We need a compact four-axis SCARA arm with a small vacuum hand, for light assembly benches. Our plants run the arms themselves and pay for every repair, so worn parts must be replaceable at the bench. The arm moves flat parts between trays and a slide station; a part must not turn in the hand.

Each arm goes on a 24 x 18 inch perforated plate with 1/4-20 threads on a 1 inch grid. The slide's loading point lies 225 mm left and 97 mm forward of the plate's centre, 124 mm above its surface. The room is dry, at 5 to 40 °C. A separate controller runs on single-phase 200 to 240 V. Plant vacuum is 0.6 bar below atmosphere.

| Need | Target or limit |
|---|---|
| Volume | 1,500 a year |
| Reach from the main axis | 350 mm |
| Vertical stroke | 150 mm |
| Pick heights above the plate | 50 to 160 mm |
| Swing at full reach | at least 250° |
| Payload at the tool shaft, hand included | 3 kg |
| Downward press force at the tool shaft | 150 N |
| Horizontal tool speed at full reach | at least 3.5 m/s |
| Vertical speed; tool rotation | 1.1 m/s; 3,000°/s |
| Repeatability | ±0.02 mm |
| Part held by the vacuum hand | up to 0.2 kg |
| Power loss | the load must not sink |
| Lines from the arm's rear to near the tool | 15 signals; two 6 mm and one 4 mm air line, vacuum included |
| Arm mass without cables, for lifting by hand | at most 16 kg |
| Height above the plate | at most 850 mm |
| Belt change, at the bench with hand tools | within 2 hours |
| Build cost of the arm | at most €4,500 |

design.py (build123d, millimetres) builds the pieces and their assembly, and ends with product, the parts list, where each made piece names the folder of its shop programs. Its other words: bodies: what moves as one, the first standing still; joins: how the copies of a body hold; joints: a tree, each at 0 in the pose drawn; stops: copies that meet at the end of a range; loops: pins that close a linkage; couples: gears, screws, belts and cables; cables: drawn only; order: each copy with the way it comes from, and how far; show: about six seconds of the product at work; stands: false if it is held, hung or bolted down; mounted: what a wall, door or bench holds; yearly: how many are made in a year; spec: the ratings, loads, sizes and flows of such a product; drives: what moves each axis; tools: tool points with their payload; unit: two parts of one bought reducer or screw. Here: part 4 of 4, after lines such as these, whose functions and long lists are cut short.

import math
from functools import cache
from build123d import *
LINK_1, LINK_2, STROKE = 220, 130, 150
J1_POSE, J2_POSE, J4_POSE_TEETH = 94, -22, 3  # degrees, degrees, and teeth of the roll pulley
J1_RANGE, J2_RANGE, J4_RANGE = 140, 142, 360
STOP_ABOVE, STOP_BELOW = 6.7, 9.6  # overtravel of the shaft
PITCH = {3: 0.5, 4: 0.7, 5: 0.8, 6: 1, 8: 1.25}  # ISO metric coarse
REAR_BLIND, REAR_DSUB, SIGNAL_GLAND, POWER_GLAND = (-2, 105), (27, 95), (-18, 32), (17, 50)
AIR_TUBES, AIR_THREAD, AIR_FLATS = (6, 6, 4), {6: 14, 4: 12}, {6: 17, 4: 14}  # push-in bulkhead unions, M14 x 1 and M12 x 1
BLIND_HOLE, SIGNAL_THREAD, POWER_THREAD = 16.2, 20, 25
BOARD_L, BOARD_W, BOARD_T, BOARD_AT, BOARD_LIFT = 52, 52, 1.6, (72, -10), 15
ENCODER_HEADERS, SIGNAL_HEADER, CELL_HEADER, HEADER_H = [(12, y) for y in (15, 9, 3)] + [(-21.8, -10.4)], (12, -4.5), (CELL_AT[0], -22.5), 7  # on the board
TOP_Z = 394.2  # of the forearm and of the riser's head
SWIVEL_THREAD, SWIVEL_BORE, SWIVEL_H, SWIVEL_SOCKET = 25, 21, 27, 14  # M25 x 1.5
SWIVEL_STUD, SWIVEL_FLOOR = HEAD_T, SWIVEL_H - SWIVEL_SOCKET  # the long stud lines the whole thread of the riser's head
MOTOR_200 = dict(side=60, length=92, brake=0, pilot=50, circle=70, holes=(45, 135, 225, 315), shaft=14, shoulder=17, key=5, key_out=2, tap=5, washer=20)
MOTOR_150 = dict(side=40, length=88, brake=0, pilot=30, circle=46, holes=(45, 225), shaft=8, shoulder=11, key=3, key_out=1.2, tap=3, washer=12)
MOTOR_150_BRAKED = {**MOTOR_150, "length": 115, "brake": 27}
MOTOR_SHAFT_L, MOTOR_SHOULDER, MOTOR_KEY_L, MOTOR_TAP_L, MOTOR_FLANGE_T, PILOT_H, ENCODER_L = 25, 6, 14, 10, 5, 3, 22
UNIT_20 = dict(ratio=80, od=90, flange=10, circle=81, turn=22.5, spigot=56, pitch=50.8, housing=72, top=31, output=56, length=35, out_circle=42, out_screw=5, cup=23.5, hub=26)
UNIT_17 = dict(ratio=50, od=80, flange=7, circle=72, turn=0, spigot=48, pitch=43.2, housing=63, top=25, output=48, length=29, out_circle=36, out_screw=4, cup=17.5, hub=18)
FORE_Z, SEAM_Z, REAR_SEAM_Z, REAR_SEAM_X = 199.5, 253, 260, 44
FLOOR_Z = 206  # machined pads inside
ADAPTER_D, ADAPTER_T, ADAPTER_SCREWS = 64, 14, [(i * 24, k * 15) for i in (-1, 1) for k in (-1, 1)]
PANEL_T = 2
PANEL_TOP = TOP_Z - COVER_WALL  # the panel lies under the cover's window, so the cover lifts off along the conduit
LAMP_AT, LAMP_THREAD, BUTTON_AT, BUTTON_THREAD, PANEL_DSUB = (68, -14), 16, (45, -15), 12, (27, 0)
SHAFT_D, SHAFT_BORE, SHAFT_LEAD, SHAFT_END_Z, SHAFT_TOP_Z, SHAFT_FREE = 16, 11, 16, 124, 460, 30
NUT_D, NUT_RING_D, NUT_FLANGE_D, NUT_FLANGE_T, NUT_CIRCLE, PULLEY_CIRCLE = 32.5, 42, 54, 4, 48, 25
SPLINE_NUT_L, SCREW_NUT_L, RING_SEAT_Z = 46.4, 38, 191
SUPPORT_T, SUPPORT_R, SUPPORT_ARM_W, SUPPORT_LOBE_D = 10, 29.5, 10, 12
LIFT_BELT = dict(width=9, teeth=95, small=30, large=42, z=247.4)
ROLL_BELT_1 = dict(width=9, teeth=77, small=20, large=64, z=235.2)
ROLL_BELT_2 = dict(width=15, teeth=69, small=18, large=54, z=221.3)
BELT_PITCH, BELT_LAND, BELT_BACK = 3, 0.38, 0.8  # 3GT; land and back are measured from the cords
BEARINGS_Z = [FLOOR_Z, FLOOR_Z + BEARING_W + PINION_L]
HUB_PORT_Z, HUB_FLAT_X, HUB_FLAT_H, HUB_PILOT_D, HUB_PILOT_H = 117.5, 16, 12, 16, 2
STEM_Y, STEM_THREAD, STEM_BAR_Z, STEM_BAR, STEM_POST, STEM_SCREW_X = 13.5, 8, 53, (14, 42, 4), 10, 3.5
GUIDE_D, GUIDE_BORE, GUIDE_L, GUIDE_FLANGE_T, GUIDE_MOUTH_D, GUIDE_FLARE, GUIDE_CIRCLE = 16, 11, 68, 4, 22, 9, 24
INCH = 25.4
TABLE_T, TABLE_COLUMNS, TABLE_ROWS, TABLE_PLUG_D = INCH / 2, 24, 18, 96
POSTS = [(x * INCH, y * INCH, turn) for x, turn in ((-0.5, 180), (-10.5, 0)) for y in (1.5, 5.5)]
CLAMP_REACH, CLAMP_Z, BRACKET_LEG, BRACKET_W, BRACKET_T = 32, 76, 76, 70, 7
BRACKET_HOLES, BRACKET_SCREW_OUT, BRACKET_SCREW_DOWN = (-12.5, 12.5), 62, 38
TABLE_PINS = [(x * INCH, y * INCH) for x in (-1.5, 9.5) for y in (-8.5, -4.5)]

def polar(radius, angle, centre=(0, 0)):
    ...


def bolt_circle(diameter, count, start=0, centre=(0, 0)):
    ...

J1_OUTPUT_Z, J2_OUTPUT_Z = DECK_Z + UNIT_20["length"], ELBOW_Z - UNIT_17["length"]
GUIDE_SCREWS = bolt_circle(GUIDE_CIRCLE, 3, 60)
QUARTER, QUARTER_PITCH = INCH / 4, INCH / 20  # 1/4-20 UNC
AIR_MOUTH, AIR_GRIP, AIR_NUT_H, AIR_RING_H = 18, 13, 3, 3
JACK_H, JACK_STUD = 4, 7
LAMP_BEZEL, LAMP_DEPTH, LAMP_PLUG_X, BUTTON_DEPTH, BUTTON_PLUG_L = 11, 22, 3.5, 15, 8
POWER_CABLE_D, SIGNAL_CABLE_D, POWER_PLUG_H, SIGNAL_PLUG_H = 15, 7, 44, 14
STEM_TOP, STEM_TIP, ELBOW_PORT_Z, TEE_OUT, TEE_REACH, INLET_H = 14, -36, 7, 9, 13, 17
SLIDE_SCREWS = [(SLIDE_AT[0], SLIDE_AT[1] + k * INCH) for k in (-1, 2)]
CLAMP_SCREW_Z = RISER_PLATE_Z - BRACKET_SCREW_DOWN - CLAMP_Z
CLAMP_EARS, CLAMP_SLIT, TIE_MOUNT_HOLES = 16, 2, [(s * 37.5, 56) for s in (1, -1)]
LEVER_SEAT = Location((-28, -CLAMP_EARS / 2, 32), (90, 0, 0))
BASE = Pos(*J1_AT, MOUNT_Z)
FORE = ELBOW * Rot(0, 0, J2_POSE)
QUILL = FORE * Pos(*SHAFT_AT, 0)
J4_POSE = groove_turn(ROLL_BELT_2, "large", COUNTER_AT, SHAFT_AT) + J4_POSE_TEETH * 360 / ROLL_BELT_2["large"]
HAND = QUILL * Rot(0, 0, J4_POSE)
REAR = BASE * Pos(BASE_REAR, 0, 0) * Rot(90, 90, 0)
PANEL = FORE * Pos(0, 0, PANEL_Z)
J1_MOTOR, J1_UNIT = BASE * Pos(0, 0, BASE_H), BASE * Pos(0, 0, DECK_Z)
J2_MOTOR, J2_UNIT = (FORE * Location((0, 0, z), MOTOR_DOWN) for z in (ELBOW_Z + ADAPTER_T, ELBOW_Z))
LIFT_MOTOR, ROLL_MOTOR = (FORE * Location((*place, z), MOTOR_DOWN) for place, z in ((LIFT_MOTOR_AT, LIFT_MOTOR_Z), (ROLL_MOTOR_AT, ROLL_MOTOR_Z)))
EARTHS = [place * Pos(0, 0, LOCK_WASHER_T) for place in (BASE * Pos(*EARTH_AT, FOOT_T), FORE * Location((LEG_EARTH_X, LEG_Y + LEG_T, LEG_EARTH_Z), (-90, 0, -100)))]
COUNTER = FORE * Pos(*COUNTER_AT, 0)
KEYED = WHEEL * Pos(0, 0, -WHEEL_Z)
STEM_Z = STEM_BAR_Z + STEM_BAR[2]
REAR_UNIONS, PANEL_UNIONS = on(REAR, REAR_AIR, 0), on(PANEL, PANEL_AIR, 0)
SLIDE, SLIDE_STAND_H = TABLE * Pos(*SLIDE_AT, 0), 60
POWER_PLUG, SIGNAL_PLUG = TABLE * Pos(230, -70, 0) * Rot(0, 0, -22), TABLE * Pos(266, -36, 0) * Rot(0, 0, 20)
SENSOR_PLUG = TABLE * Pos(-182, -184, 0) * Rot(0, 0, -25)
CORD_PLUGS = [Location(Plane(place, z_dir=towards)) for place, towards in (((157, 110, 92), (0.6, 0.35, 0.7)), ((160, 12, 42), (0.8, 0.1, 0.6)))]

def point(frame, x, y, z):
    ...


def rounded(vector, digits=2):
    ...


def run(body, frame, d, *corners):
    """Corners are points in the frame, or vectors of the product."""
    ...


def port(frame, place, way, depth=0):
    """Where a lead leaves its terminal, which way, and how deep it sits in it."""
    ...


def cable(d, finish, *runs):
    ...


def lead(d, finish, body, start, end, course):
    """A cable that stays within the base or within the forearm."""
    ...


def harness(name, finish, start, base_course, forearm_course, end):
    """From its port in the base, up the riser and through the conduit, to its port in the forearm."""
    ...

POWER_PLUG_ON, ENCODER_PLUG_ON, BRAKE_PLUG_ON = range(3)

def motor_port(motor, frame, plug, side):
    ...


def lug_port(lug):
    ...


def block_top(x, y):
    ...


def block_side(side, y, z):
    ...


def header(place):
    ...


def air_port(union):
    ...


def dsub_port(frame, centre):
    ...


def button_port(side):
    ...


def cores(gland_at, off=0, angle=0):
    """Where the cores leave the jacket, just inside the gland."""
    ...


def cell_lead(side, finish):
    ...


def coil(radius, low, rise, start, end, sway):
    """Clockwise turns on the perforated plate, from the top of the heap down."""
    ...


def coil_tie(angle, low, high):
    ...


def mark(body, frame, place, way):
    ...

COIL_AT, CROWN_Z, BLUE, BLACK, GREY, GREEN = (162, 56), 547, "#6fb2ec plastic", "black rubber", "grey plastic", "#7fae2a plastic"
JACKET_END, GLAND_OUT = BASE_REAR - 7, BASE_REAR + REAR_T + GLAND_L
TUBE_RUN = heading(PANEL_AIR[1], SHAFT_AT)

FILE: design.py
# Rails, all from the controller (single-phase 200 to 240 V), which holds the mains fuses, the four drives and the two-channel stop that cuts them:
#   motors, 3 x 200 V: shoulder 1.6 A rated and 5 A peak; elbow, lift and roll 1.3 A and 4 A; power cable, power connector, four 0.34 mm2 ETFE cores each
#   24 V, 0.5 A: lift brake 0.25 A, from the brake output or, while the release button is held, from the rail (three cores to the button's plug, two on to the motor's);
#     lamp 0.02 A from the motors-on output; power cable, power connector
#   5 V, 0.6 A, on two poles each way, current-limited in the controller: four absolute encoders, each on a serial input of its drive; signal cable, battery board, one 6-core cable each
#   3.6 V from the cell, by a resistor and a diode, 0.2 mA, on a core of its own: the encoders' turn counters while the controller is off
#   protective earth: power cable, power connector, a lug in the base and one on the forearm's panel leg; toothed washers bond the riser
#   user lines, 30 V and 1 A: the 15-core cable that plugs into the backs of the two D-subs
# Every lead of the harness ends in a plug or a lug that passes the swivels' bores. All that meets the connector plate has a service loop of 60 or more,
#   so the plate comes off and swings aside with tubes and cables on it
# Vacuum comes from a valve under the bench, which is left out: rear plate, harness, user panel, the shaft's bore, hub, tee, both cups.
CABLES = [
    cable(POWER_CABLE_D, BLACK, run("frame", BASE, POWER_CABLE_D, (JACKET_END, *POWER_GLAND), (GLAND_OUT, *POWER_GLAND)),
          mark("frame", Pos(), (75, 140, 172), (1, 0.45, -0.9)), coil(88, 8, 64, 75, -1080 - 15, 8), mark("frame", POWER_PLUG, (0, 0, POWER_PLUG_H / 2), (0, -1, 0))),
    cable(SIGNAL_CABLE_D, BLACK, run("frame", BASE, SIGNAL_CABLE_D, (JACKET_END, *SIGNAL_GLAND), (GLAND_OUT, *SIGNAL_GLAND)),
          mark("frame", Pos(), (35, 95, 212), (1, 0.7, -0.15)), mark("frame", Pos(), (120, 155, 140), (0.8, 0.2, -1)), coil(99.5, 4, 70, 60, -1080 - 15, 8), mark("frame", SIGNAL_PLUG, (0, 0, SIGNAL_PLUG_H / 2), (0, -1, 0))),
    # The power cable's cores, in three sleeves, and the signal cable's
    lead(3.6, BLACK, "frame", cores(POWER_GLAND, 3, 90), block_side(1, 4, 30), (13, (93, 2, 37), (110, 9, 26), (111, 28, 33), 9)),
    lead(3.6, BLACK, "frame", cores(POWER_GLAND, 3, 210), block_side(1, -4, 30), (5, (93, 6, 54), (87, -15, 53), (99, -5, 24), 9)),
    lead(3.6, BLACK, "frame", cores(POWER_GLAND, 3, 330), block_side(1, 0, 23), (22, (92, 0, 40), (108, -2, 24), (101, 20, 24), 5)),
    lead(3, GREY, "frame", cores(SIGNAL_GLAND), header(SIGNAL_HEADER), (3, (79, -31, 41), (67, -35, 53), 29)),
    lead(3.6, BLACK, "frame", block_top(-11, -4), motor_port(MOTOR_200, J1_MOTOR, POWER_PLUG_ON, 1), (31, (26, 31, 77), 13)),
    lead(3.2, GREY, "frame", header(ENCODER_HEADERS[3]), motor_port(MOTOR_200, J1_MOTOR, ENCODER_PLUG_ON, -1), (33, (24, -33, 54), 13)),
    lead(2.4, GREEN, "frame", block_side(-1, 0, 12), lug_port(EARTHS[0]), (32, 8)),
    cell_lead(-1, "red plastic"), cell_lead(1, BLACK),
    harness("elbow power", BLACK, block_top(11, -4), (7, (106, 3, 92), 1), (2, (3, -12, 351), 13), motor_port(MOTOR_150, J2_MOTOR, POWER_PLUG_ON, -1)),
    harness("lift power", BLACK, block_top(11, 4), (12, (103, 6, 95), 1), (5, (3, -3, 349), 11), motor_port(MOTOR_150_BRAKED, LIFT_MOTOR, POWER_PLUG_ON, 1)),
    harness("roll power", BLACK, block_top(4, 4), (14, 10), (1, (-7, -9, 352), 9), motor_port(MOTOR_150, ROLL_MOTOR, POWER_PLUG_ON, -1)),
    harness("user", GREY, dsub_port(REAR, REAR_DSUB), (3, (64, 40, 105), (64, 12, 87), 12), (14, (8, -14, 341), 7), dsub_port(PANEL, PANEL_DSUB)),
    harness("lamp", BLACK, block_top(4, -4), (23, 6), (12, (44, 11, 340), 5), port(PANEL * Pos(*LAMP_AT, PANEL_T), (LAMP_PLUG_X, 0, -LAMP_DEPTH), (0, 0, -1))),
    harness("brake", BLACK, block_top(-4, 4), (18, 4), (10, (5, 13, 362), 4), button_port(1)),
    lead(2.4, BLACK, "forearm", button_port(-1), motor_port(MOTOR_150_BRAKED, LIFT_MOTOR, BRAKE_PLUG_ON, 1), (2, (21, -13, 376), 9)),
    harness("earth", GREEN, block_top(-4, -4), (22, 4), (3, (-21, 28, 338), 3), lug_port(EARTHS[1])),
    harness("elbow encoder", GREY, header(ENCODER_HEADERS[0]), (3, (82, -10, 70), 5), (2, (-6, 9, 360), 12), motor_port(MOTOR_150, J2_MOTOR, ENCODER_PLUG_ON, 1)),
    harness("lift encoder", GREY, header(ENCODER_HEADERS[1]), (3, (75, -10, 73), 3), (4, (-1, 5, 364), (6, -6, 355), (10, -36, 342), 13), motor_port(MOTOR_150_BRAKED, LIFT_MOTOR, ENCODER_PLUG_ON, -1)),
    harness("roll encoder", GREY, header(ENCODER_HEADERS[2]), (2, (80, -18, 75), 3), (1, (2, 7, 363), 11), motor_port(MOTOR_150, ROLL_MOTOR, ENCODER_PLUG_ON, -1)),
    harness("spare air", "white plastic", air_port(REAR_UNIONS[0]), (54, (56, 19, 72), (83, 13, 79), 12), (11, (26, 12, 348), 17), air_port(PANEL_UNIONS[0])),
    harness("vacuum", BLUE, air_port(REAR_UNIONS[1]), (4, (30, 3, 63), (59, -47, 42), 13), (20, 33), air_port(PANEL_UNIONS[1])),
    harness("small air", BLUE, air_port(REAR_UNIONS[2]), (23, (62, 4, 91), (91, 5, 93), 9), (8, (19, -7, 357), 13), air_port(PANEL_UNIONS[2])),
    cable(6, BLUE, mark("forearm", PANEL_UNIONS[1], (0, 0, AIR_MOUTH - AIR_GRIP), (0, 0, 1)), mark("forearm", PANEL_UNIONS[1], (0, 0, AIR_MOUTH + 8), (0, 0, 1)),
          mark("forearm", QUILL, (*polar(-62, TUBE_RUN), 500), (*polar(0.45, TUBE_RUN), 1)), mark("forearm", QUILL, (*polar(-23, TUBE_RUN), CROWN_Z), (*polar(1, TUBE_RUN), 0)),
          mark("quill", QUILL, (0, 0, SHAFT_TOP_Z + GUIDE_L - 7), (0, 0, -1)), mark("quill", QUILL, (0, 0, SHAFT_END_Z + INLET_H - 8), (0, 0, -1))),
    *[cable(4, BLUE, mark("quill", HAND, (HUB_FLAT_X + TEE_OUT, s * (TEE_REACH - 5), HUB_PORT_Z), (0, s, 0)), mark("quill", HAND, (HUB_FLAT_X + TEE_OUT, s * 24, HUB_PORT_Z), (0, s, 0)),
            mark("quill", HAND, (15, s * 46, 98), (-0.45, 0, -1)), mark("quill", HAND, (0, s * (STEM_Y + TEE_REACH), STEM_Z + STEM_TOP + ELBOW_PORT_Z), (0, -s, 0)),
            mark("quill", HAND, (0, s * (STEM_Y + TEE_REACH - 5), STEM_Z + STEM_TOP + ELBOW_PORT_Z), (0, -s, 0))) for s in (-1, 1)],
    cable(6, BLUE, run("frame", Pos(), 6, point(REAR_UNIONS[1], 0, 0, AIR_MOUTH - AIR_GRIP), point(REAR_UNIONS[1], 0, 0, AIR_MOUTH + 32), (-5, 135, 250), (-24, 188, 175), (-28, 190, 110), (-50, 208, TABLE_T + 3), (-120, 220, TABLE_T + 3))),
    cable(3, GREY, mark("frame", SLIDE, (24.5, -36, SLIDE_STAND_H + 26.5), (0, -1, 0)), mark("frame", SLIDE, (27, -52, 60), (0, -0.2, -1)),
          *[mark("frame", SLIDE, (x, -64 - k / 4, z), (math.sin(math.radians(-90 * k)), 0, -math.cos(math.radians(-90 * k))))
            for k, (x, z) in enumerate(polar(17, -90 * k, (0, 22)) for k in range(5))], mark("frame", SENSOR_PLUG, (0, 0, 5), (1, 0, 0))),
    # A spare sensor cord lies within the coil, which two ties hold
    cable(5, "#b9c0c6 plastic", mark("frame", CORD_PLUGS[1], (0, 0, 0), (0, 0, -1)), coil(49, 24, -21, -150, -1440 - 160, 4), mark("frame", CORD_PLUGS[0], (0, 0, 0), (0, 0, 1))),
    coil_tie(180, 9, 68), coil_tie(-20, 1.3, 76),
]


# ---------------------------------------------------------------- product

COUNT = {
    "Table pin": 4, "Post stud": 4, "Post spacer": 4, "Support rod": 4, "Rod screw": 16, "Rod clamp": 4, "Clamp lever": 4, "Tie mount": 2, "Tie mount screw": 2, "Cord plug": 2, "Angle bracket": 4, "Bracket screw": 8, "Riser plate screw": 8, "Slide screw": 2,
    "Earth lug": 2, "Earth lock washer": 4, "Earth screw": 2, "Foot washer": 6, "Foot bolt": 6, "Board standoff": 4, "Board screw": 4, "Power connector screw": 2, "Flange dowel": 2, "Flange screw": 4, "Flange rear screw": 2, "Shoulder stop": 2,
    "Harness bracket screw": 2, "Shoulder motor screw": 4, "Shoulder ring screw": 8, "Connector plate screw": 8, "Riser screw": 4, "Riser lock washer": 4, "Swivel socket": 2, "Shoulder output screw": 8, "Cap screw": 4,
    "Elbow stop": 2, "Elbow output screw": 8, "Adapter screw": 4, "Motor screw": 6, "Elbow ring screw": 8, "Spline ring screw": 6, "Roll pulley screw": 6, "Support dowel": 2, "Support screw": 4,
    "Screw ring screw": 6, "Lift pulley screw": 6, "Plate washer": 6, "Plate screw": 6, "Housing washer": 4, "Housing screw": 4, "Key": 2,
    "Bearing outer ring": 2, "Bearing inner ring": 2, "Leg screw": 4, "Cover screw": 2, "Panel screw": 3, "Cover top screw": 4, "Stop collar": 2, "Collar screw": 2, "Guide screw": 3, "Disc screw": 4,
    "Stem bracket screw": 2, "Suction stem": 2, "Stem nut": 2, "Suction cup": 2, "Stem elbow": 2, "Leg nut": 6}


def each(*names):
    """All copies of a name; (name, numbers) picks some."""
    picks = [name if isinstance(name, tuple) else (name, *range(1, COUNT.get(name, 1) + 1)) for name in names]
    return [f"{name}-{k}" for name, *numbers in picks for k in numbers]


def way(frame, x, y, z):
    return rounded(point(frame, x, y, z) - frame.position, 4)


UP, DOWN, BEHIND = [0, 0, 1], [0, 0, -1], [1, 0, 0]


def put(*names, side=UP, travel=40):
    return {"put": each(*names), "from": side, "travel": travel}


def first(*names):
    return {"put": each(*names)}


def group(name, *steps):
    return {"group": name, "steps": list(steps)}


def fit(name, side=UP, travel=40):
    return {"put": [f"@{name}"], "from": side, "travel": travel}


def made(name, material, finish):
    return {name: {"folder": name.lower().replace(" ", "_"), "material": material, "finish": finish}}


def bought(name, finish, material, grams, *threads, **more):
    return {"bought": name, "finish": finish, "material": material, "grams": grams, **({"threads": [t for some in threads for t in some]} if threads else {}), **more}


def thread(male, d, start, end, pitch=None):
    return [{"male": male, "d": d, "pitch": pitch or PITCH[d], "from": rounded(start), "to": rounded(end)}]


def studs(d, start, end, pitch=None):
    return thread(True, d, (0, 0, start), (0, 0, end), pitch)


def taps(d, points, start, end, pitch=None):
    return [t for x, y in points for t in thread(False, d, (x, y, start), (x, y, end), pitch)]


def locknut(d, pitch, high, grams, finish="nickel"):
    return bought(f"locknut M{d} x {pitch}", finish, "brass C360", grams, taps(d, [(0, 0)], 0, high, pitch))


def motor_pieces(joint, watts, motor, grams):
    name = f"AC servo motor 200 V {watts} W, 6500 rpm, with keyed shaft, shaft seal and 21-bit absolute encoder" + ", and spring-applied brake 24 V 6 W 0.5 N m" * bool(motor["brake"])
    brake = {"Brake coil": bought(name, "black paint", STEEL, 190), "Brake armature": bought(name, "steel", STEEL, 16), "Brake disc": bought(name, "brown plastic", "phenolic laminate", 12)}
    return {f"{joint} stator": bought(name, "black paint", "electrical steel M270-35A", grams[0]), f"{joint} encoder": bought(name, "black plastic", "PBT-GF30", grams[2]),
            f"{joint} rotor": bought(name, "steel", "steel C45", grams[1], taps(motor["tap"], [(0, 0)], MOTOR_SHAFT_L, MOTOR_SHAFT_L - MOTOR_TAP_L)), **(brake if motor["brake"] else {})}


def reducer_pieces(joint, size, unit, grams):
    name, steel = f"strain wave reducer size {size}, {unit['ratio']}:1, with crossed roller bearing", "alloy steel 42CrMo4"
    ring_taps = taps(4, bolt_circle(unit["circle"], 8, unit["turn"]), 0, unit["flange"]) + (taps(3, ADAPTER_SCREWS, 0, unit["flange"]) if unit is UNIT_17 else [])
    return {
        f"{joint} circular spline": bought(name, "blackened steel", "ductile iron", grams[0], ring_taps), f"{joint} bearing ring": bought(name, "blackened steel", "bearing steel 100Cr6", grams[1]),
        f"{joint} lip seal": bought(name, "black rubber", "rubber NBR", 3), f"{joint} flexspline": bought(name, "steel", steel, grams[2]),
        f"{joint} output": bought(name, "steel", "bearing steel 100Cr6", grams[3], taps(unit["out_screw"], bolt_circle(unit["out_circle"], 8), unit["length"], unit["length"] - 9)),
        f"{joint} wave generator": bought(name, "steel", steel, grams[4])}


def pulley_piece(belt, grams):
    return bought(f"timing pulley 3GT, {belt['small']} teeth, flanged, bore 8 with keyway", "aluminium", AL, grams)


def belt_piece(belt):
    return bought(f"timing belt 3GT {belt['teeth'] * BELT_PITCH} x {belt['width']}, {BELT_PITCH} mm pitch", BLACK, "rubber", 7, flexible=True)


def air_union(tube, grams):
    return bought(f"push-in bulkhead union M{AIR_THREAD[tube]} x 1 for {tube} mm tube", "nickel", "brass C360", grams, studs(AIR_THREAD[tube], 0, AIR_MOUTH - AIR_RING_H, 1))


# Screws in the drives and stops are of grade 12.9 and go in with thread locker, which is not listed under the joins
STANDARD = {
    "ISO4762 M3x6": ["Board screw"], "ISO4762 M3x10": ["Power connector screw", "Spline ring screw", "Guide screw", "Motor end screw"], "ISO4762 M3x12": ["Screw ring screw", "Collar screw"],
    "ISO4762 M3x14": ["Lift pulley screw"], "ISO4762 M3x16": ["Roll pulley screw"], "ISO4762 M3x20": ["Adapter screw", "Stem bracket screw"],
    "ISO4762 M4x6": ["Earth screw"], "ISO4762 M4x8": ["Harness bracket screw"], "ISO4762 M4x10": ["Riser head screw", "Motor screw", "Leg screw"], "ISO4762 M4x12": ["Rod screw", "Shoulder motor screw", "Riser screw", "Housing screw"],
    "ISO4762 M4x14": ["Elbow output screw", "Hub screw", "Plate screw"], "ISO4762 M4x16": ["Shoulder ring screw", "Support screw"], "ISO4762 M4x20": ["Disc screw"], "ISO4762 M4x25": ["Elbow ring screw"],
    "ISO4762 M5x12": ["Flange screw"], "ISO4762 M5x14": ["Shoulder output screw"], "ISO4762 M6x16": ["Bracket screw", "Riser plate screw"], "ISO4762 M8x10": ["Shoulder stop"], "ISO4762 M8x12": ["Elbow stop"], "ISO4762 M8x16": ["Buffer screw"],
    "ISO7380 M3x8": ["End screw"], "ISO7380 M3x10": ["Cover top screw"], "ISO7380 M4x8": ["Connector plate screw"], "ISO7380 M4x12": ["Cover screw", "Tie mount screw"], "ISO7380 M4x16": ["Flange rear screw"], "ISO7380 M5x10": ["Shoulder end screw"],
    "ISO10642 M3x8": ["Cap screw", "Panel screw"], "ISO10642 M3x10": ["Clip screw"], "ISO4017 M8x20": ["Foot bolt"], "ISO4026 M4x10": ["Hub set screw"],
    "ISO2338 4x10": ["Flange dowel"], "ISO2338 4x12": ["Support dowel"], "ISO2338 6x16": ["Foot dowel"], "ISO4032 M3": ["Jack post nut", "Clip nut"], "CLINCH M3": ["Leg nut"], "CLINCH M4": ["Earth nut"],
    "ISO7089 M4": ["Plate washer", "Housing washer"], "ISO7089 M8": ["Foot washer"],
    "ORING 50x1.5": ["Shoulder motor O-ring"], "ORING 56x1.5": ["Shoulder reducer O-ring"], "ORING 48x1.5": ["Elbow reducer O-ring"], "ORING 30x1": ["Elbow motor O-ring"]}
BRIGHT = ["Connector plate screw", "Riser screw", "Flange rear screw", "Shoulder stop", "Elbow stop", "Cover screw", "Cover top screw", "Foot bolt", "Foot washer", "Tie mount screw"]
WHITE, AL, CAST_AL, STEEL, STAINLESS, HARD = "#e6e8ea paint", "aluminium 6061-T6", "aluminium A356", "mild steel S235", "stainless steel 304", "bearing steel 100Cr6"
BALL_SCREW, BALL_SPLINE = "ball screw 16 x 16 with spline grooves and rotary nut", "rotary ball spline nut 16"
SWIVEL, LAMP, SLIDE_UNIT = "swivel conduit fitting NW 23, M25 x 1.5, long stud with tie tongue", "indicator lamp 24 V 0.5 W, orange, with plug", "pneumatic slide table on its stand"
PIECES = {
    **made("Base", CAST_AL, WHITE), **made("Shoulder flange", AL, WHITE), **made("Connector plate", STAINLESS, "stainless steel"), **made("Battery board", "FR4", "green"), **made("Harness bracket", "galvanised steel DX51D", "zinc steel"),
    **made("Riser foot", STEEL, "black paint"), **made("Riser tube", STEEL, "black paint"), **made("Riser head", STEEL, "black paint"),
    **made("First arm", CAST_AL, WHITE), **made("Shoulder cap", "aluminium 5052-H32", WHITE), **made("Elbow cap", "aluminium 5052-H32", WHITE),
    **made("Forearm frame", CAST_AL, WHITE), **made("Cover", "ABS", "#e6e8ea plastic"), **made("User panel", STAINLESS, "stainless steel"),
    **made("Left panel leg", "galvanised steel DX51D", "zinc steel"), **made("Right panel leg", "galvanised steel DX51D", "zinc steel"),
    **made("Elbow adapter", AL, "aluminium"), **made("Pillar", "free-cutting steel 11SMnPb30", "blackened steel"), **made("Lift motor plate", AL, "aluminium"), **made("Roll motor plate", AL, "aluminium"),
    **made("Screw nut support", AL, "aluminium"), **made("Lift pulley", AL, "aluminium"), **made("Roll pulley", AL, "aluminium"),
    **made("Countershaft", "steel C45", "steel"), **made("Countershaft housing", AL, "aluminium"), **made("Countershaft wheel", AL, "aluminium"),
    **made("Stop collar", "stainless steel 303", "stainless steel"), **made("Tube guide", "acetal (POM)", "black plastic"), **made("Tool hub", AL, "aluminium"), **made("Tool disc", AL, "aluminium"),
    **made("Stem bracket", AL, "aluminium"), **made("Post spacer", AL, "aluminium"), **made("Riser plate", AL, "aluminium"), **made("Table plug", "aluminium 5052-H32", "aluminium"),
    **{name: {"bought": standard, **({"finish": "zinc steel"} if name in BRIGHT else {})} for standard, names in STANDARD.items() for name in names},
    **motor_pieces("Shoulder", 200, MOTOR_200, (600, 220, 80)), **motor_pieces("Elbow", 150, MOTOR_150, (420, 120, 60)),
    **motor_pieces("Lift", 150, MOTOR_150_BRAKED, (420, 120, 60)), **motor_pieces("Roll", 150, MOTOR_150, (420, 120, 60)),
    **reducer_pieces("Shoulder", 20, UNIT_20, (310, 250, 30, 220, 165)), **reducer_pieces("Elbow", 17, UNIT_17, (195, 190, 20, 160, 80)),
    "Shaft": bought(BALL_SCREW, "steel", HARD, 240), "Screw nut": bought(BALL_SCREW, "steel", HARD, 135, taps(3, bolt_circle(PULLEY_CIRCLE, 6), 0, 9)), "Screw nut ring": bought(BALL_SCREW, "steel", HARD, 75),
    "Spline nut": bought(BALL_SPLINE, "steel", HARD, 125, taps(3, bolt_circle(PULLEY_CIRCLE, 6), SPLINE_NUT_L, SPLINE_NUT_L - 9)), "Spline nut ring": bought(BALL_SPLINE, "steel", HARD, 65),
    "Lift motor pulley": pulley_piece(LIFT_BELT, 19), "Roll motor pulley": pulley_piece(ROLL_BELT_1, 9), "Countershaft pinion": pulley_piece(ROLL_BELT_2, 7),
    "Lift belt": belt_piece(LIFT_BELT), "First roll belt": belt_piece(ROLL_BELT_1), "Second roll belt": belt_piece(ROLL_BELT_2),
    "Bearing outer ring": bought("flanged ball bearing F698ZZ, 8 x 19 x 6", "steel", HARD, 5.6), "Bearing inner ring": bought("flanged ball bearing F698ZZ, 8 x 19 x 6", "steel", HARD, 2),
    "Foot diamond pin": bought("diamond locating pin, head 6 e7 x 8, shank 8 m6 x 8", "steel", HARD, 4.2),
    "Key": bought("parallel key DIN 6885 A 2 x 2 x 10", "steel", "steel C45", 0.3), **dict.fromkeys(("End washer", "Motor end washer"), bought("shaft end washer 3.3 x 12 x 1.5", "zinc steel", STEEL, 1.2)),
    "Shoulder end washer": bought("shaft end washer 5.3 x 20 x 1.5", "zinc steel", STEEL, 3.4),
    "Buffer sleeve": bought("polyurethane sleeve 12.5 x 22 x 8", BLACK, "TPU", 2.5), "Cell": bought("lithium cell ER17330, 3.6 V 1.7 Ah, with leads and plug", "#5a3fa0 plastic", "steel DC01", 13),
    "Cell clip": bought("open cell clip for 17 mm", "white plastic", "PA6", 1.1), **dict.fromkeys(("Harness tie", "Base tie"), bought("cable tie 3.6 x 140", "white plastic", "PA6", 0.4, flexible=True)),
    "Board standoff": bought("hexagon standoff M3 x 15, male and female", "nickel", "brass C360", 3, studs(3, 0, -6), taps(3, [(0, 0)], BOARD_LIFT, BOARD_LIFT - 7)),
    "Earth lug": bought("crimp ring terminal M4", "tin", "copper", 1), **dict.fromkeys(("Earth lock washer", "Riser lock washer"), bought("toothed lock washer DIN 6797 A 4.3", "zinc steel", "spring steel", 0.13)),
    "Power connector": bought("power connector, 24 poles, 300 V 10 A, keyed", "black plastic", "PA6-GF30", 35),
    "Large air fitting": air_union(6, 26), "Small air fitting": air_union(4, 19), "Air fitting nut": locknut(AIR_THREAD[6], 1, AIR_NUT_H, 2.5), "Small fitting nut": locknut(AIR_THREAD[4], 1, AIR_NUT_H, 1.5),
    "Large air plug": bought("push-in plug 6 mm", "black plastic", "PP", 0.5), "Small air plug": bought("push-in plug 4 mm", "black plastic", "PP", 0.4),
    "User socket": bought("D-sub socket, 15 poles, 30 V 1 A, with a plug at its back", "nickel", "steel DC01", 10), "Jack post": bought("D-sub jack post M3", "nickel", "brass C360", 1.1, studs(3, 0, -JACK_STUD)),
    "Blind plug": bought("blind plug M16 x 1", "black plastic", "PA6", 3, studs(16, 0, -8, 1)), "Panel nut": locknut(16, 1, 4, 4),
    "Power gland": bought("cable gland M25 x 1.5", "black plastic", "PA6", 20, studs(POWER_THREAD, 0, -8, 1.5)), "Signal gland": bought("cable gland M20 x 1.5", "black plastic", "PA6", 14, studs(SIGNAL_THREAD, 0, -8, 1.5)),
    "Large locknut": locknut(POWER_THREAD, 1.5, 5, 12), "Small locknut": locknut(SIGNAL_THREAD, 1.5, 5, 8),
    "Swivel body": bought(SWIVEL, "black plastic", "PA6", 8, studs(SWIVEL_THREAD, 0, -SWIVEL_STUD, 1.5)), "Swivel socket": bought(SWIVEL, "black plastic", "PA6", 10),
    "Conduit": bought("corrugated conduit NW 23", "black plastic", "PA6", 60, flexible=True),
    "Lamp": bought(LAMP, "nickel", "brass C360", 14, studs(LAMP_THREAD, 0, -9, 1)), "Lamp lens": bought(LAMP, "#f26a12 plastic", "PC", 2),
    "Brake release button": bought("push button 24 V 1 A, momentary, with plug", "black plastic", "PA6", 6, studs(BUTTON_THREAD, 0, -8, 0.75)), "Button nut": locknut(BUTTON_THREAD, 0.75, 3, 1.4),
    "Inlet fitting": bought("push-in fitting M5 for 6 mm tube", "nickel", "brass C360", 5, studs(5, 0, -3.5)), "Tee": bought("push-in tee M5 for 4 mm tube", "black plastic", "PBT-GF30", 5, studs(5, 0, -3.5)),
    "Stem elbow": bought("push-in elbow M5 for 4 mm tube", "black plastic", "PBT-GF30", 4, studs(5, 0, -3.5)), "Stem nut": locknut(STEM_THREAD, 1, 3, 1.5),
    "Suction stem": bought("sprung suction cup holder M8 x 1", "nickel", "brass C360", 14, studs(STEM_THREAD, 0, -18, 1), taps(5, [(0, 0)], STEM_TOP, STEM_TOP - 5)), "Suction cup": bought("suction cup 11 mm", BLACK, "rubber NBR", 0.2),
    "Power plug": bought("rectangular power plug, 24 poles, 300 V 10 A", "nickel", "zinc", 180), "Signal plug": bought("signal plug, 36 poles, 30 V 0.5 A", "nickel", "zinc", 45), "Sensor plug": bought("M8 sensor plug 24 V", "nickel", "brass C360", 8),
    "Perforated plate": bought("optical breadboard 24 x 18 x 1/2 inch", "black paint", AL, 9100, taps(QUARTER, [*TABLE_PINS, *SLIDE_SCREWS, *[post[:2] for post in POSTS]], TABLE_T, 0, QUARTER_PITCH)),
    "Table pin": bought("socket cap screw 1/4-20 x 1 1/4", "stainless steel", STAINLESS, 10, studs(QUARTER, 0, -1.25 * INCH, QUARTER_PITCH)),  # stands proud as a pin, and clamps nothing
    "Slide screw": bought("socket cap screw 1/4-20 x 1", "stainless steel", STAINLESS, 8, studs(QUARTER, 0, -INCH, QUARTER_PITCH)),
    "Post stud": bought("set screw 1/4-20 x 3/4", "stainless steel", STAINLESS, 4, studs(QUARTER, 0, -0.75 * INCH, QUARTER_PITCH)),
    "Support rod": bought("flanged support rod 25 x 94", "stainless steel", STAINLESS, 410),

    "Rod clamp": bought("rod clamp for 25 mm with platform", "black paint", AL, 320, thread(False, 5, *[point(LEVER_SEAT, 0, 0, -z) for z in ((CLAMP_EARS + CLAMP_SLIT) / 2, CLAMP_EARS)]),
                        *[thread(False, 6, (CLAMP_REACH, y, CLAMP_SCREW_Z), (CLAMP_REACH - 10, y, CLAMP_SCREW_Z)) for y in BRACKET_HOLES],
                        *[thread(False, 4, (CLAMP_REACH, *hole), (CLAMP_REACH - 10, *hole)) for hole in TIE_MOUNT_HOLES]),
    "Tie mount": bought("screw-on cable tie mount 19 x 19", "white plastic", "PA6", 1.2), "Cord plug": bought("M12 plug, moulded on a spare sensor cord", "black plastic", "PVC", 14),
    "Clamp lever": bought("clamping lever M5 x 16", "black paint", "zinc", 20, studs(5, 0, -CLAMP_EARS)),
    "Angle bracket": bought("angle bracket 76 x 76 x 70", "black paint", AL, 240),
    "Slide stand": bought(SLIDE_UNIT, "steel", AL, 240, prop=True), "Slide table": bought(SLIDE_UNIT, "aluminium", AL, 1200, prop=True),  # the station that the hand loads; its own stroke and air are left out
}


def buffer(k):
    return [("Buffer screw", k), ("Buffer sleeve", k)]


def shaft_end(k):
    """Of the elbow, lift or roll motor."""
    return [("Motor end washer", k), ("Motor end screw", k)]


ROLL_UNIT = ["Roll motor plate", "Roll stator", "Roll encoder", "Countershaft housing", "Housing washer", "Housing screw", "Bearing outer ring"]
LIFT_UNIT = ["Lift motor plate", "Lift stator", "Lift encoder", "Brake coil", "Brake armature"]
PANEL_FITTINGS = [("Large air fitting", 3, 4), ("Small air fitting", 2), ("Air fitting nut", 3, 4), ("Small fitting nut", 2), ("Large air plug", 2), ("Small air plug", 2), ("User socket", 2), ("Jack post", 3, 4), ("Jack post nut", 3, 4),
                  ("Panel nut", 2), ("Large locknut", 2), ("Swivel body", 2), "Lamp", "Lamp lens", "Brake release button", "Button nut"]
BODIES = {
    "frame": each("Perforated plate"),
    "shoulder rotor": each("Shoulder rotor", "Shoulder wave generator", "Shoulder end washer", "Shoulder end screw"),
    "first arm": each("First arm", "Shoulder output", "Shoulder flexspline", "Shoulder output screw", "Shoulder cap", "Elbow cap", "Cap screw", "Elbow stop", *buffer(1), "Elbow output", "Elbow flexspline", "Elbow output screw"),
    "conduit": each("Conduit", "Swivel socket"),
    "elbow rotor": each("Elbow rotor", "Elbow wave generator", *shaft_end(1)),
    "forearm": each(
        "Forearm frame", *buffer(2), "Elbow circular spline", "Elbow bearing ring", "Elbow lip seal", "Elbow reducer O-ring", "Elbow adapter", "Adapter screw", "Elbow motor O-ring", "Elbow stator", "Elbow encoder",
        "Motor screw", "Elbow ring screw", "Spline nut ring", "Spline ring screw", "Screw nut support", "Support dowel", "Support screw", "Screw nut ring", "Screw ring screw", "Pillar", "Plate washer", "Plate screw", *LIFT_UNIT, *ROLL_UNIT,
        "Lift belt", "First roll belt", "Second roll belt", "Left panel leg", "Right panel leg", "Leg screw", "Leg nut", "Earth nut", ("Earth lug", 2), ("Earth lock washer", 2, 4), ("Earth screw", 2),
        "Cover", "Cover screw", "Cover top screw", "Harness tie", "User panel", "Panel screw", *PANEL_FITTINGS),
    "spline nut": each("Spline nut", "Roll pulley", "Roll pulley screw"),
    "quill": each("Shaft", "Stop collar", "Collar screw", "Tube guide", "Guide screw", "Tool hub", "Hub screw", "Hub set screw", "Inlet fitting", "Tee", "Tool disc", "Disc screw", "Stem bracket", "Stem bracket screw", "Suction stem", "Stem nut", "Suction cup", "Stem elbow"),
    "screw nut": each("Screw nut", "Lift pulley", "Lift pulley screw"),
    "lift rotor": each("Lift rotor", "Lift motor pulley", *shaft_end(2), "Brake disc"),
    "countershaft": each("Countershaft", "Bearing inner ring", "Key", "Countershaft wheel", "Countershaft pinion", "End washer", "End screw"),
    "roll rotor": each("Roll rotor", "Roll motor pulley", *shaft_end(3)),
}


def hinge(name, on_body, moves, frame, z, **more):
    return {"name": name, "type": "hinge", "on": on_body, "moves": moves, "at": rounded(point(frame, 0, 0, z), 3), "axis": UP, **more}


def motor(joint):
    return [f"{joint} {part}" for part in ("stator", "rotor", "encoder")]


def reducer(joint):
    return [f"{joint} {part}" for part in ("circular spline", "bearing ring", "lip seal", "flexspline", "output")]


def earth(k):
    return [("Earth lock washer", k), ("Earth lug", k), ("Earth lock washer", k + 2), ("Earth screw", k)]


def bearing(k):
    return [("Bearing outer ring", k), ("Bearing inner ring", k)]


def belt_on(name):
    """Looped by hand over its flanged pinion, on the bench. It goes down with its unit, over the large pulley or, for the lift, ahead of it; the unit then slides back to tension it."""
    return {"put": each(name), "in_place": "wound"}


COVER_RAISED = {"aside": {"Cover-1": [0, 0, 80]}}  # it slides up the conduit while the harness is plugged in
ORDER = [
    first("Perforated plate"), put("Table plug"), put("Table pin", "Post stud"), put("Post spacer"), put("Support rod"), put("Rod screw", travel=100),
    group("riser", first("Riser plate"), put("Foot dowel", "Foot diamond pin"), put("Angle bracket", side=DOWN), put("Riser plate screw", side=DOWN),
          put(("Rod clamp", 1, 2), side=[1, 0, 0]), put(("Rod clamp", 3, 4), side=[-1, 0, 0]), put(("Bracket screw", 1, 2, 3, 4), side=[-1, 0, 0], travel=20), put(("Bracket screw", 5, 6, 7, 8), side=[1, 0, 0], travel=20)),
    fit("riser", travel=100), put(("Clamp lever", 1, 2), side=[0, 1, 0], travel=18), put(("Clamp lever", 3, 4), side=[0, -1, 0], travel=18), put("Tie mount", side=BEHIND), put("Tie mount screw", side=BEHIND),
    put("Slide stand", "Slide table"), put("Slide screw", travel=27),
    put("Base"), put("Foot washer", travel=130), put("Foot bolt", travel=150), put("Board standoff", "Power connector", travel=130), put("Power connector screw", travel=130), *[put(part, travel=130) for part in earth(1)],
    group("board", first("Battery board"), put("Cell clip"), put("Clip screw"), put("Clip nut", side=DOWN), put("Cell")), fit("board", travel=120), put("Board screw", travel=120), put("Flange dowel"),
    group("shoulder", first("Shoulder flange"), put("Harness bracket", side=DOWN), put("Harness bracket screw", side=DOWN), put("Shoulder motor O-ring", side=DOWN), put(*motor("Shoulder"), side=DOWN),
          put("Shoulder motor screw", side=DOWN, travel=110), put("Shoulder wave generator"), put("Shoulder end washer"), put("Shoulder end screw"),
          put("Shoulder reducer O-ring"), put(*reducer("Shoulder")), put("Shoulder ring screw", side=DOWN, travel=110)),
    fit("shoulder", travel=110), put("Flange screw", "Flange rear screw", "Shoulder stop"),
    group("elbow", first(*motor("Elbow")), put("Elbow motor O-ring", side=DOWN), put("Elbow adapter", side=DOWN), put(("Motor screw", 1, 2), travel=100), put("Elbow wave generator", side=DOWN),
          *[put(part, side=DOWN) for part in shaft_end(1)], put("Elbow reducer O-ring", side=DOWN), put(*reducer("Elbow"), side=DOWN), put("Adapter screw", travel=110)),
    group("first arm", first("First arm"), *[put(part, side=DOWN) for part in buffer(1)], put("Elbow stop"), fit("elbow"), put("Elbow output screw", side=DOWN), put("Elbow cap", side=DOWN), put(("Cap screw", 3, 4), side=DOWN)),
    fit("first arm"), put("Shoulder output screw"), put("Shoulder cap"), put(("Cap screw", 1, 2)),
    group("forearm frame", first("Forearm frame"), *[put(part, side=DOWN) for part in buffer(2)], put("Support dowel"), put("Spline nut", "Spline nut ring", travel=100), put("Spline ring screw", travel=70),
          put("Roll pulley", travel=60), put("Roll pulley screw", travel=60)),
    fit("forearm frame", travel=130), put("Elbow ring screw", travel=120),
    group("pinion", first("Countershaft pinion"), belt_on("Second roll belt")),
    group("spindle", first("Countershaft"), put(*bearing(1), travel=50), put(("Key", 1), side=way(KEYED, 1, 0, 0), travel=10)),
    group("countershaft", first("Countershaft housing"), fit("pinion", way(FORE, 1, 0, 0)), fit("spindle", DOWN, 50), put(*bearing(2)), put(("Key", 2), side=way(KEYED, 1, 0, 0), travel=10)),
    fit("countershaft", travel=70), put("Housing washer", travel=60), put("Housing screw", travel=60), put("Countershaft wheel"), put("End washer"), put("End screw"),
    group("roll drive", first("Roll motor plate"), put(*motor("Roll")), put(("Motor screw", 5, 6), travel=100), *[put(part, side=DOWN) for part in ("Roll motor pulley", *shaft_end(3))], belt_on("First roll belt")),
    fit("roll drive", travel=90), put(("Plate washer", 4, 5, 6), travel=100), put(("Plate screw", 4, 5, 6), travel=110),
    group("lift drive", first("Lift motor plate"), put(*motor("Lift"), "Brake coil", "Brake armature", "Brake disc"), put(("Motor screw", 3, 4), travel=130),
          *[put(part, side=DOWN) for part in ("Lift motor pulley", *shaft_end(2))], belt_on("Lift belt")),
    fit("lift drive", travel=110), put(("Plate washer", 1, 2, 3), travel=130), put(("Plate screw", 1, 2, 3), travel=140),
    group("ball screw", first("Shaft", "Screw nut", "Screw nut ring"), put("Screw nut support", side=DOWN, travel=150), put("Screw ring screw", travel=210), put("Lift pulley", side=DOWN, travel=140), put("Lift pulley screw", side=DOWN, travel=140)),
    fit("ball screw", travel=260), put("Support screw", travel=210), put("Pillar"),
    put(("Stop collar", 1), side=DOWN, travel=45), put(("Stop collar", 2)), put("Collar screw", side=way(HAND, 0, -1, 0), travel=25),
    group("left leg", first("Left panel leg"), put(("Leg nut", 1, 2, 3), side=DOWN), put("Earth nut", side=way(FORE, 0, -1, 0))),
    group("right leg", first("Right panel leg"), put(("Leg nut", 4, 5, 6), side=DOWN)), fit("left leg", travel=120), fit("right leg", travel=120), put("Leg screw", travel=150),
    group("panel", first("User panel"), put(("Large air fitting", 3, 4), ("Small air fitting", 2), ("User socket", 2), side=DOWN), put(("Air fitting nut", 3, 4), ("Small fitting nut", 2)), put(("Large air plug", 2), ("Small air plug", 2), "Brake release button"),
          put("Lamp", "Lamp lens"), put(("Swivel body", 2), ("Swivel socket", 2)), put(("Jack post", 3, 4)), put(("Jack post nut", 3, 4), ("Panel nut", 2), ("Large locknut", 2), "Button nut", side=DOWN)),
    fit("panel"), put("Panel screw"), put("Cover", travel=220),
    group("cable riser", first("Riser tube"), put("Riser foot", side=DOWN), put("Riser head"), put(("Swivel body", 1), ("Swivel socket", 1)), put("Riser head screw")),
    fit("cable riser"), put("Riser lock washer"), put("Riser screw"), put("Conduit"),  # the tested harness comes with riser and conduit
    *[{**put(part, side=way(FORE, 0, 1, 0)), **COVER_RAISED} for part in earth(2)], {"put": each("Harness tie", "Base tie"), "in_place": "tied", **COVER_RAISED}, put("Cover screw", travel=160), put("Cover top screw"),
    group("rear", first("Connector plate"), put("Blind plug", side=BEHIND), put(("Panel nut", 1), side=[-1, 0, 0]), put(("Large air fitting", 1, 2), ("Small air fitting", 1), ("User socket", 1), side=[-1, 0, 0]),
          put(("Air fitting nut", 1, 2), ("Small fitting nut", 1), side=BEHIND), put(("Large air plug", 1), ("Small air plug", 1), "Power gland", "Signal gland", side=BEHIND), put(("Jack post", 1, 2), side=BEHIND),
          put(("Jack post nut", 1, 2), ("Large locknut", 1), "Small locknut", side=[-1, 0, 0])),
    fit("rear", BEHIND), put("Connector plate screw", side=BEHIND),
    put("Tube guide"), *[{"put": [screw], "path": [[0, 0, 15], way(HAND, 2 * x, 2 * y, 0)]} for screw, (x, y) in zip(each("Guide screw"), GUIDE_SCREWS)],
    group("hub", first("Tool hub"), put("Inlet fitting", travel=50), put("Tee", side=way(HAND, 1, 0, 0))),
    group("stems", first("Stem bracket"), put("Suction stem", travel=80), put("Stem nut", side=DOWN), put("Suction cup", side=DOWN), put("Stem elbow"), put("Tool disc"), put("Stem bracket screw"), fit("hub"), put("Disc screw", side=DOWN, travel=105)),
    fit("stems", DOWN, 42), put("Hub screw", side=way(HAND, 0, -1, 0), travel=30), put("Hub set screw", side=way(HAND, -1, 0, 0), travel=15), put("Power plug", "Signal plug", "Sensor plug", "Cord plug"),
]

ROBOT_GRAMS, HAND_GRAMS, BENCH_GRAMS = 14000, 450, 16800
product = {
    "name": "Four-axis SCARA arm, 350 mm",
    "yearly": 1500,
    "pieces": PIECES,
    "bodies": BODIES,
    "joins": [
        ["Riser tube-1", "Riser foot-1", "weld"], ["Riser tube-1", "Riser head-1", "weld"],
        *[[pin, host, "press"] for name, host in (("Flange dowel", "Base-1"), ("Foot dowel", "Riser plate-1"), ("Foot diamond pin", "Riser plate-1"), ("Support dowel", "Forearm frame-1")) for pin in each(name)],
        *[[f"Rod clamp-{k}", f"Support rod-{k}", "clamp"] for k in range(1, 5)], *[[socket, "Conduit-1", "snap"] for socket in each("Swivel socket")],
        *[[collar, "Shaft-1", "clamp"] for collar in each("Stop collar", "Tool hub")], *[[f"Suction cup-{k}", f"Suction stem-{k}", "press"] for k in (1, 2)],
        *[[f"Leg nut-{k}", f"{'Left' if k < 4 else 'Right'} panel leg-1", "press"] for k in range(1, 7)], ["Earth nut-1", "Left panel leg-1", "press"],
        *[[f"Buffer sleeve-{k}", f"Buffer screw-{k}", "press"] for k in (1, 2)], ["Cell-1", "Cell clip-1", "snap"], ["Harness tie-1", "Swivel body-2", "tie"], ["Base tie-1", "Harness bracket-1", "tie"],
        # The fitting's collet grips each plug
        *[[f"{size} air plug-{k}", f"{size} air fitting-{fitting}", "press"] for size, k, fitting in (("Large", 1, 1), ("Large", 2, 3), ("Small", 1, 1), ("Small", 2, 2))],
        *[[plug, "Perforated plate-1", "rests"] for plug in each("Power plug", "Signal plug", "Sensor plug")],
    ],
    "joints": [
        hinge("shoulder", "frame", "first arm", BASE, J1_OUTPUT_Z, range=[-J1_RANGE - J1_POSE, J1_RANGE - J1_POSE]),
        hinge("elbow", "first arm", "forearm", FORE, J2_OUTPUT_Z, range=[-J2_RANGE - J2_POSE, J2_RANGE - J2_POSE]),
        hinge("roll", "forearm", "spline nut", QUILL, FLOOR_Z, range=[-J4_RANGE - J4_POSE, J4_RANGE - J4_POSE]),
        {**hinge("lift", "spline nut", "quill", QUILL, FLOOR_Z, range=[-STROKE - STOP_BELOW, STOP_ABOVE]), "type": "slide"},  # from stop to stop; the controller uses the 150 between
        hinge("conduit", "frame", "conduit", BASE, TOP_Z + SWIVEL_FLOOR),
        hinge("shoulder rotor", "frame", "shoulder rotor", J1_MOTOR, 0),
        hinge("elbow rotor", "forearm", "elbow rotor", J2_MOTOR, 0),
        hinge("screw nut", "forearm", "screw nut", QUILL, SEAM_Z + SUPPORT_T),
        hinge("lift rotor", "forearm", "lift rotor", LIFT_MOTOR, 0),
        hinge("countershaft", "forearm", "countershaft", COUNTER, BEARINGS_Z[0]),
        hinge("roll rotor", "forearm", "roll rotor", ROLL_MOTOR, 0),
    ],
    "stops": [{"joint": "lift", "at": STOP_ABOVE, "between": ["Stop collar-1", "Spline nut-1"]}, {"joint": "lift", "at": -STROKE - STOP_BELOW, "between": ["Stop collar-2", "Screw nut-1"]}],
    "loops": [{"between": ["conduit", "forearm"], "at": rounded(point(FORE, 0, 0, PANEL_TOP + SWIVEL_FLOOR), 3), "axis": UP}],
    "couples": [
        {"follows": "shoulder rotor", "drive": "shoulder", "ratio": -UNIT_20["ratio"], "between": ["Shoulder wave generator-1", "Shoulder flexspline-1"], "unit": True},
        {"follows": "elbow rotor", "drive": "elbow", "ratio": UNIT_17["ratio"], "between": ["Elbow wave generator-1", "Elbow flexspline-1"], "unit": True},
        # The screw nut also turns degree for degree with the roll, by its own motor, or the shaft would move 16 mm a turn
        {"follows": "screw nut", "drive": "lift", "ratio": -360 / SHAFT_LEAD, "between": ["Screw nut-1", "Shaft-1"], "unit": True},
        {"follows": "lift rotor", "drive": "screw nut", "between": ["Lift motor pulley-1", "Lift pulley-1"], "belt": "Lift belt-1"},
        {"follows": "countershaft", "drive": "roll", "between": ["Countershaft pinion-1", "Roll pulley-1"], "belt": "Second roll belt-1"},
        {"follows": "roll rotor", "drive": "countershaft", "between": ["Roll motor pulley-1", "Countershaft wheel-1"], "belt": "First roll belt-1"},
    ],
    "drives": [
        {"joint": "shoulder", "by": ["Shoulder stator-1", "Shoulder rotor-1"], "rated": 34, "peak": 74, "speed": 460},
        {"joint": "elbow", "by": ["Elbow stator-1", "Elbow rotor-1"], "rated": 16, "peak": 34, "speed": 680},
        {"joint": "lift", "by": ["Lift stator-1", "Lift rotor-1"], "rated": 200, "peak": 600, "speed": 1100, "brake": True, "with": "roll"},
        {"joint": "roll", "by": ["Roll stator-1", "Roll rotor-1"], "rated": 4, "peak": 8, "speed": 3000},  # the drive limits the peak to 87 N in the first belt, for the motor's bearing
    ],
    # The payload is the arm's rating at the shaft's end, hand included; this hand's two 11 mm cups are for parts of up to 0.2 kg
    "tools": [{"on": "Shaft-1", "at": rounded(point(QUILL, 0, 0, SHAFT_END_Z)), "payload_kg": 3}],
    "cables": CABLES,
    "order": ORDER,
    "show": [
        {"move": {"shoulder": 28, "elbow": -96, "roll": 90}, "seconds": 1}, {"move": {"lift": -60}, "seconds": 0.5}, {"move": {"lift": 0}, "seconds": 0.5},
        {"move": {"shoulder": -150, "elbow": 60, "roll": -280}, "seconds": 1.5}, {"move": {"lift": -STROKE}, "seconds": 0.7}, {"move": {"lift": 0}, "seconds": 0.6},
        {"move": {"shoulder": 0, "elbow": 0, "roll": 0}, "seconds": 1.3},
    ],
    "stands": False,
    "mounted": ["Perforated plate-1"],
    "spec": {"volts": 200, "grams": ROBOT_GRAMS + HAND_GRAMS + BENCH_GRAMS,
             "loads": [{"on": "Shaft-1", "newtons": 150, "way": UP, "at": rounded(point(QUILL, 0, 0, SHAFT_END_Z))}]},  # the rated push
}
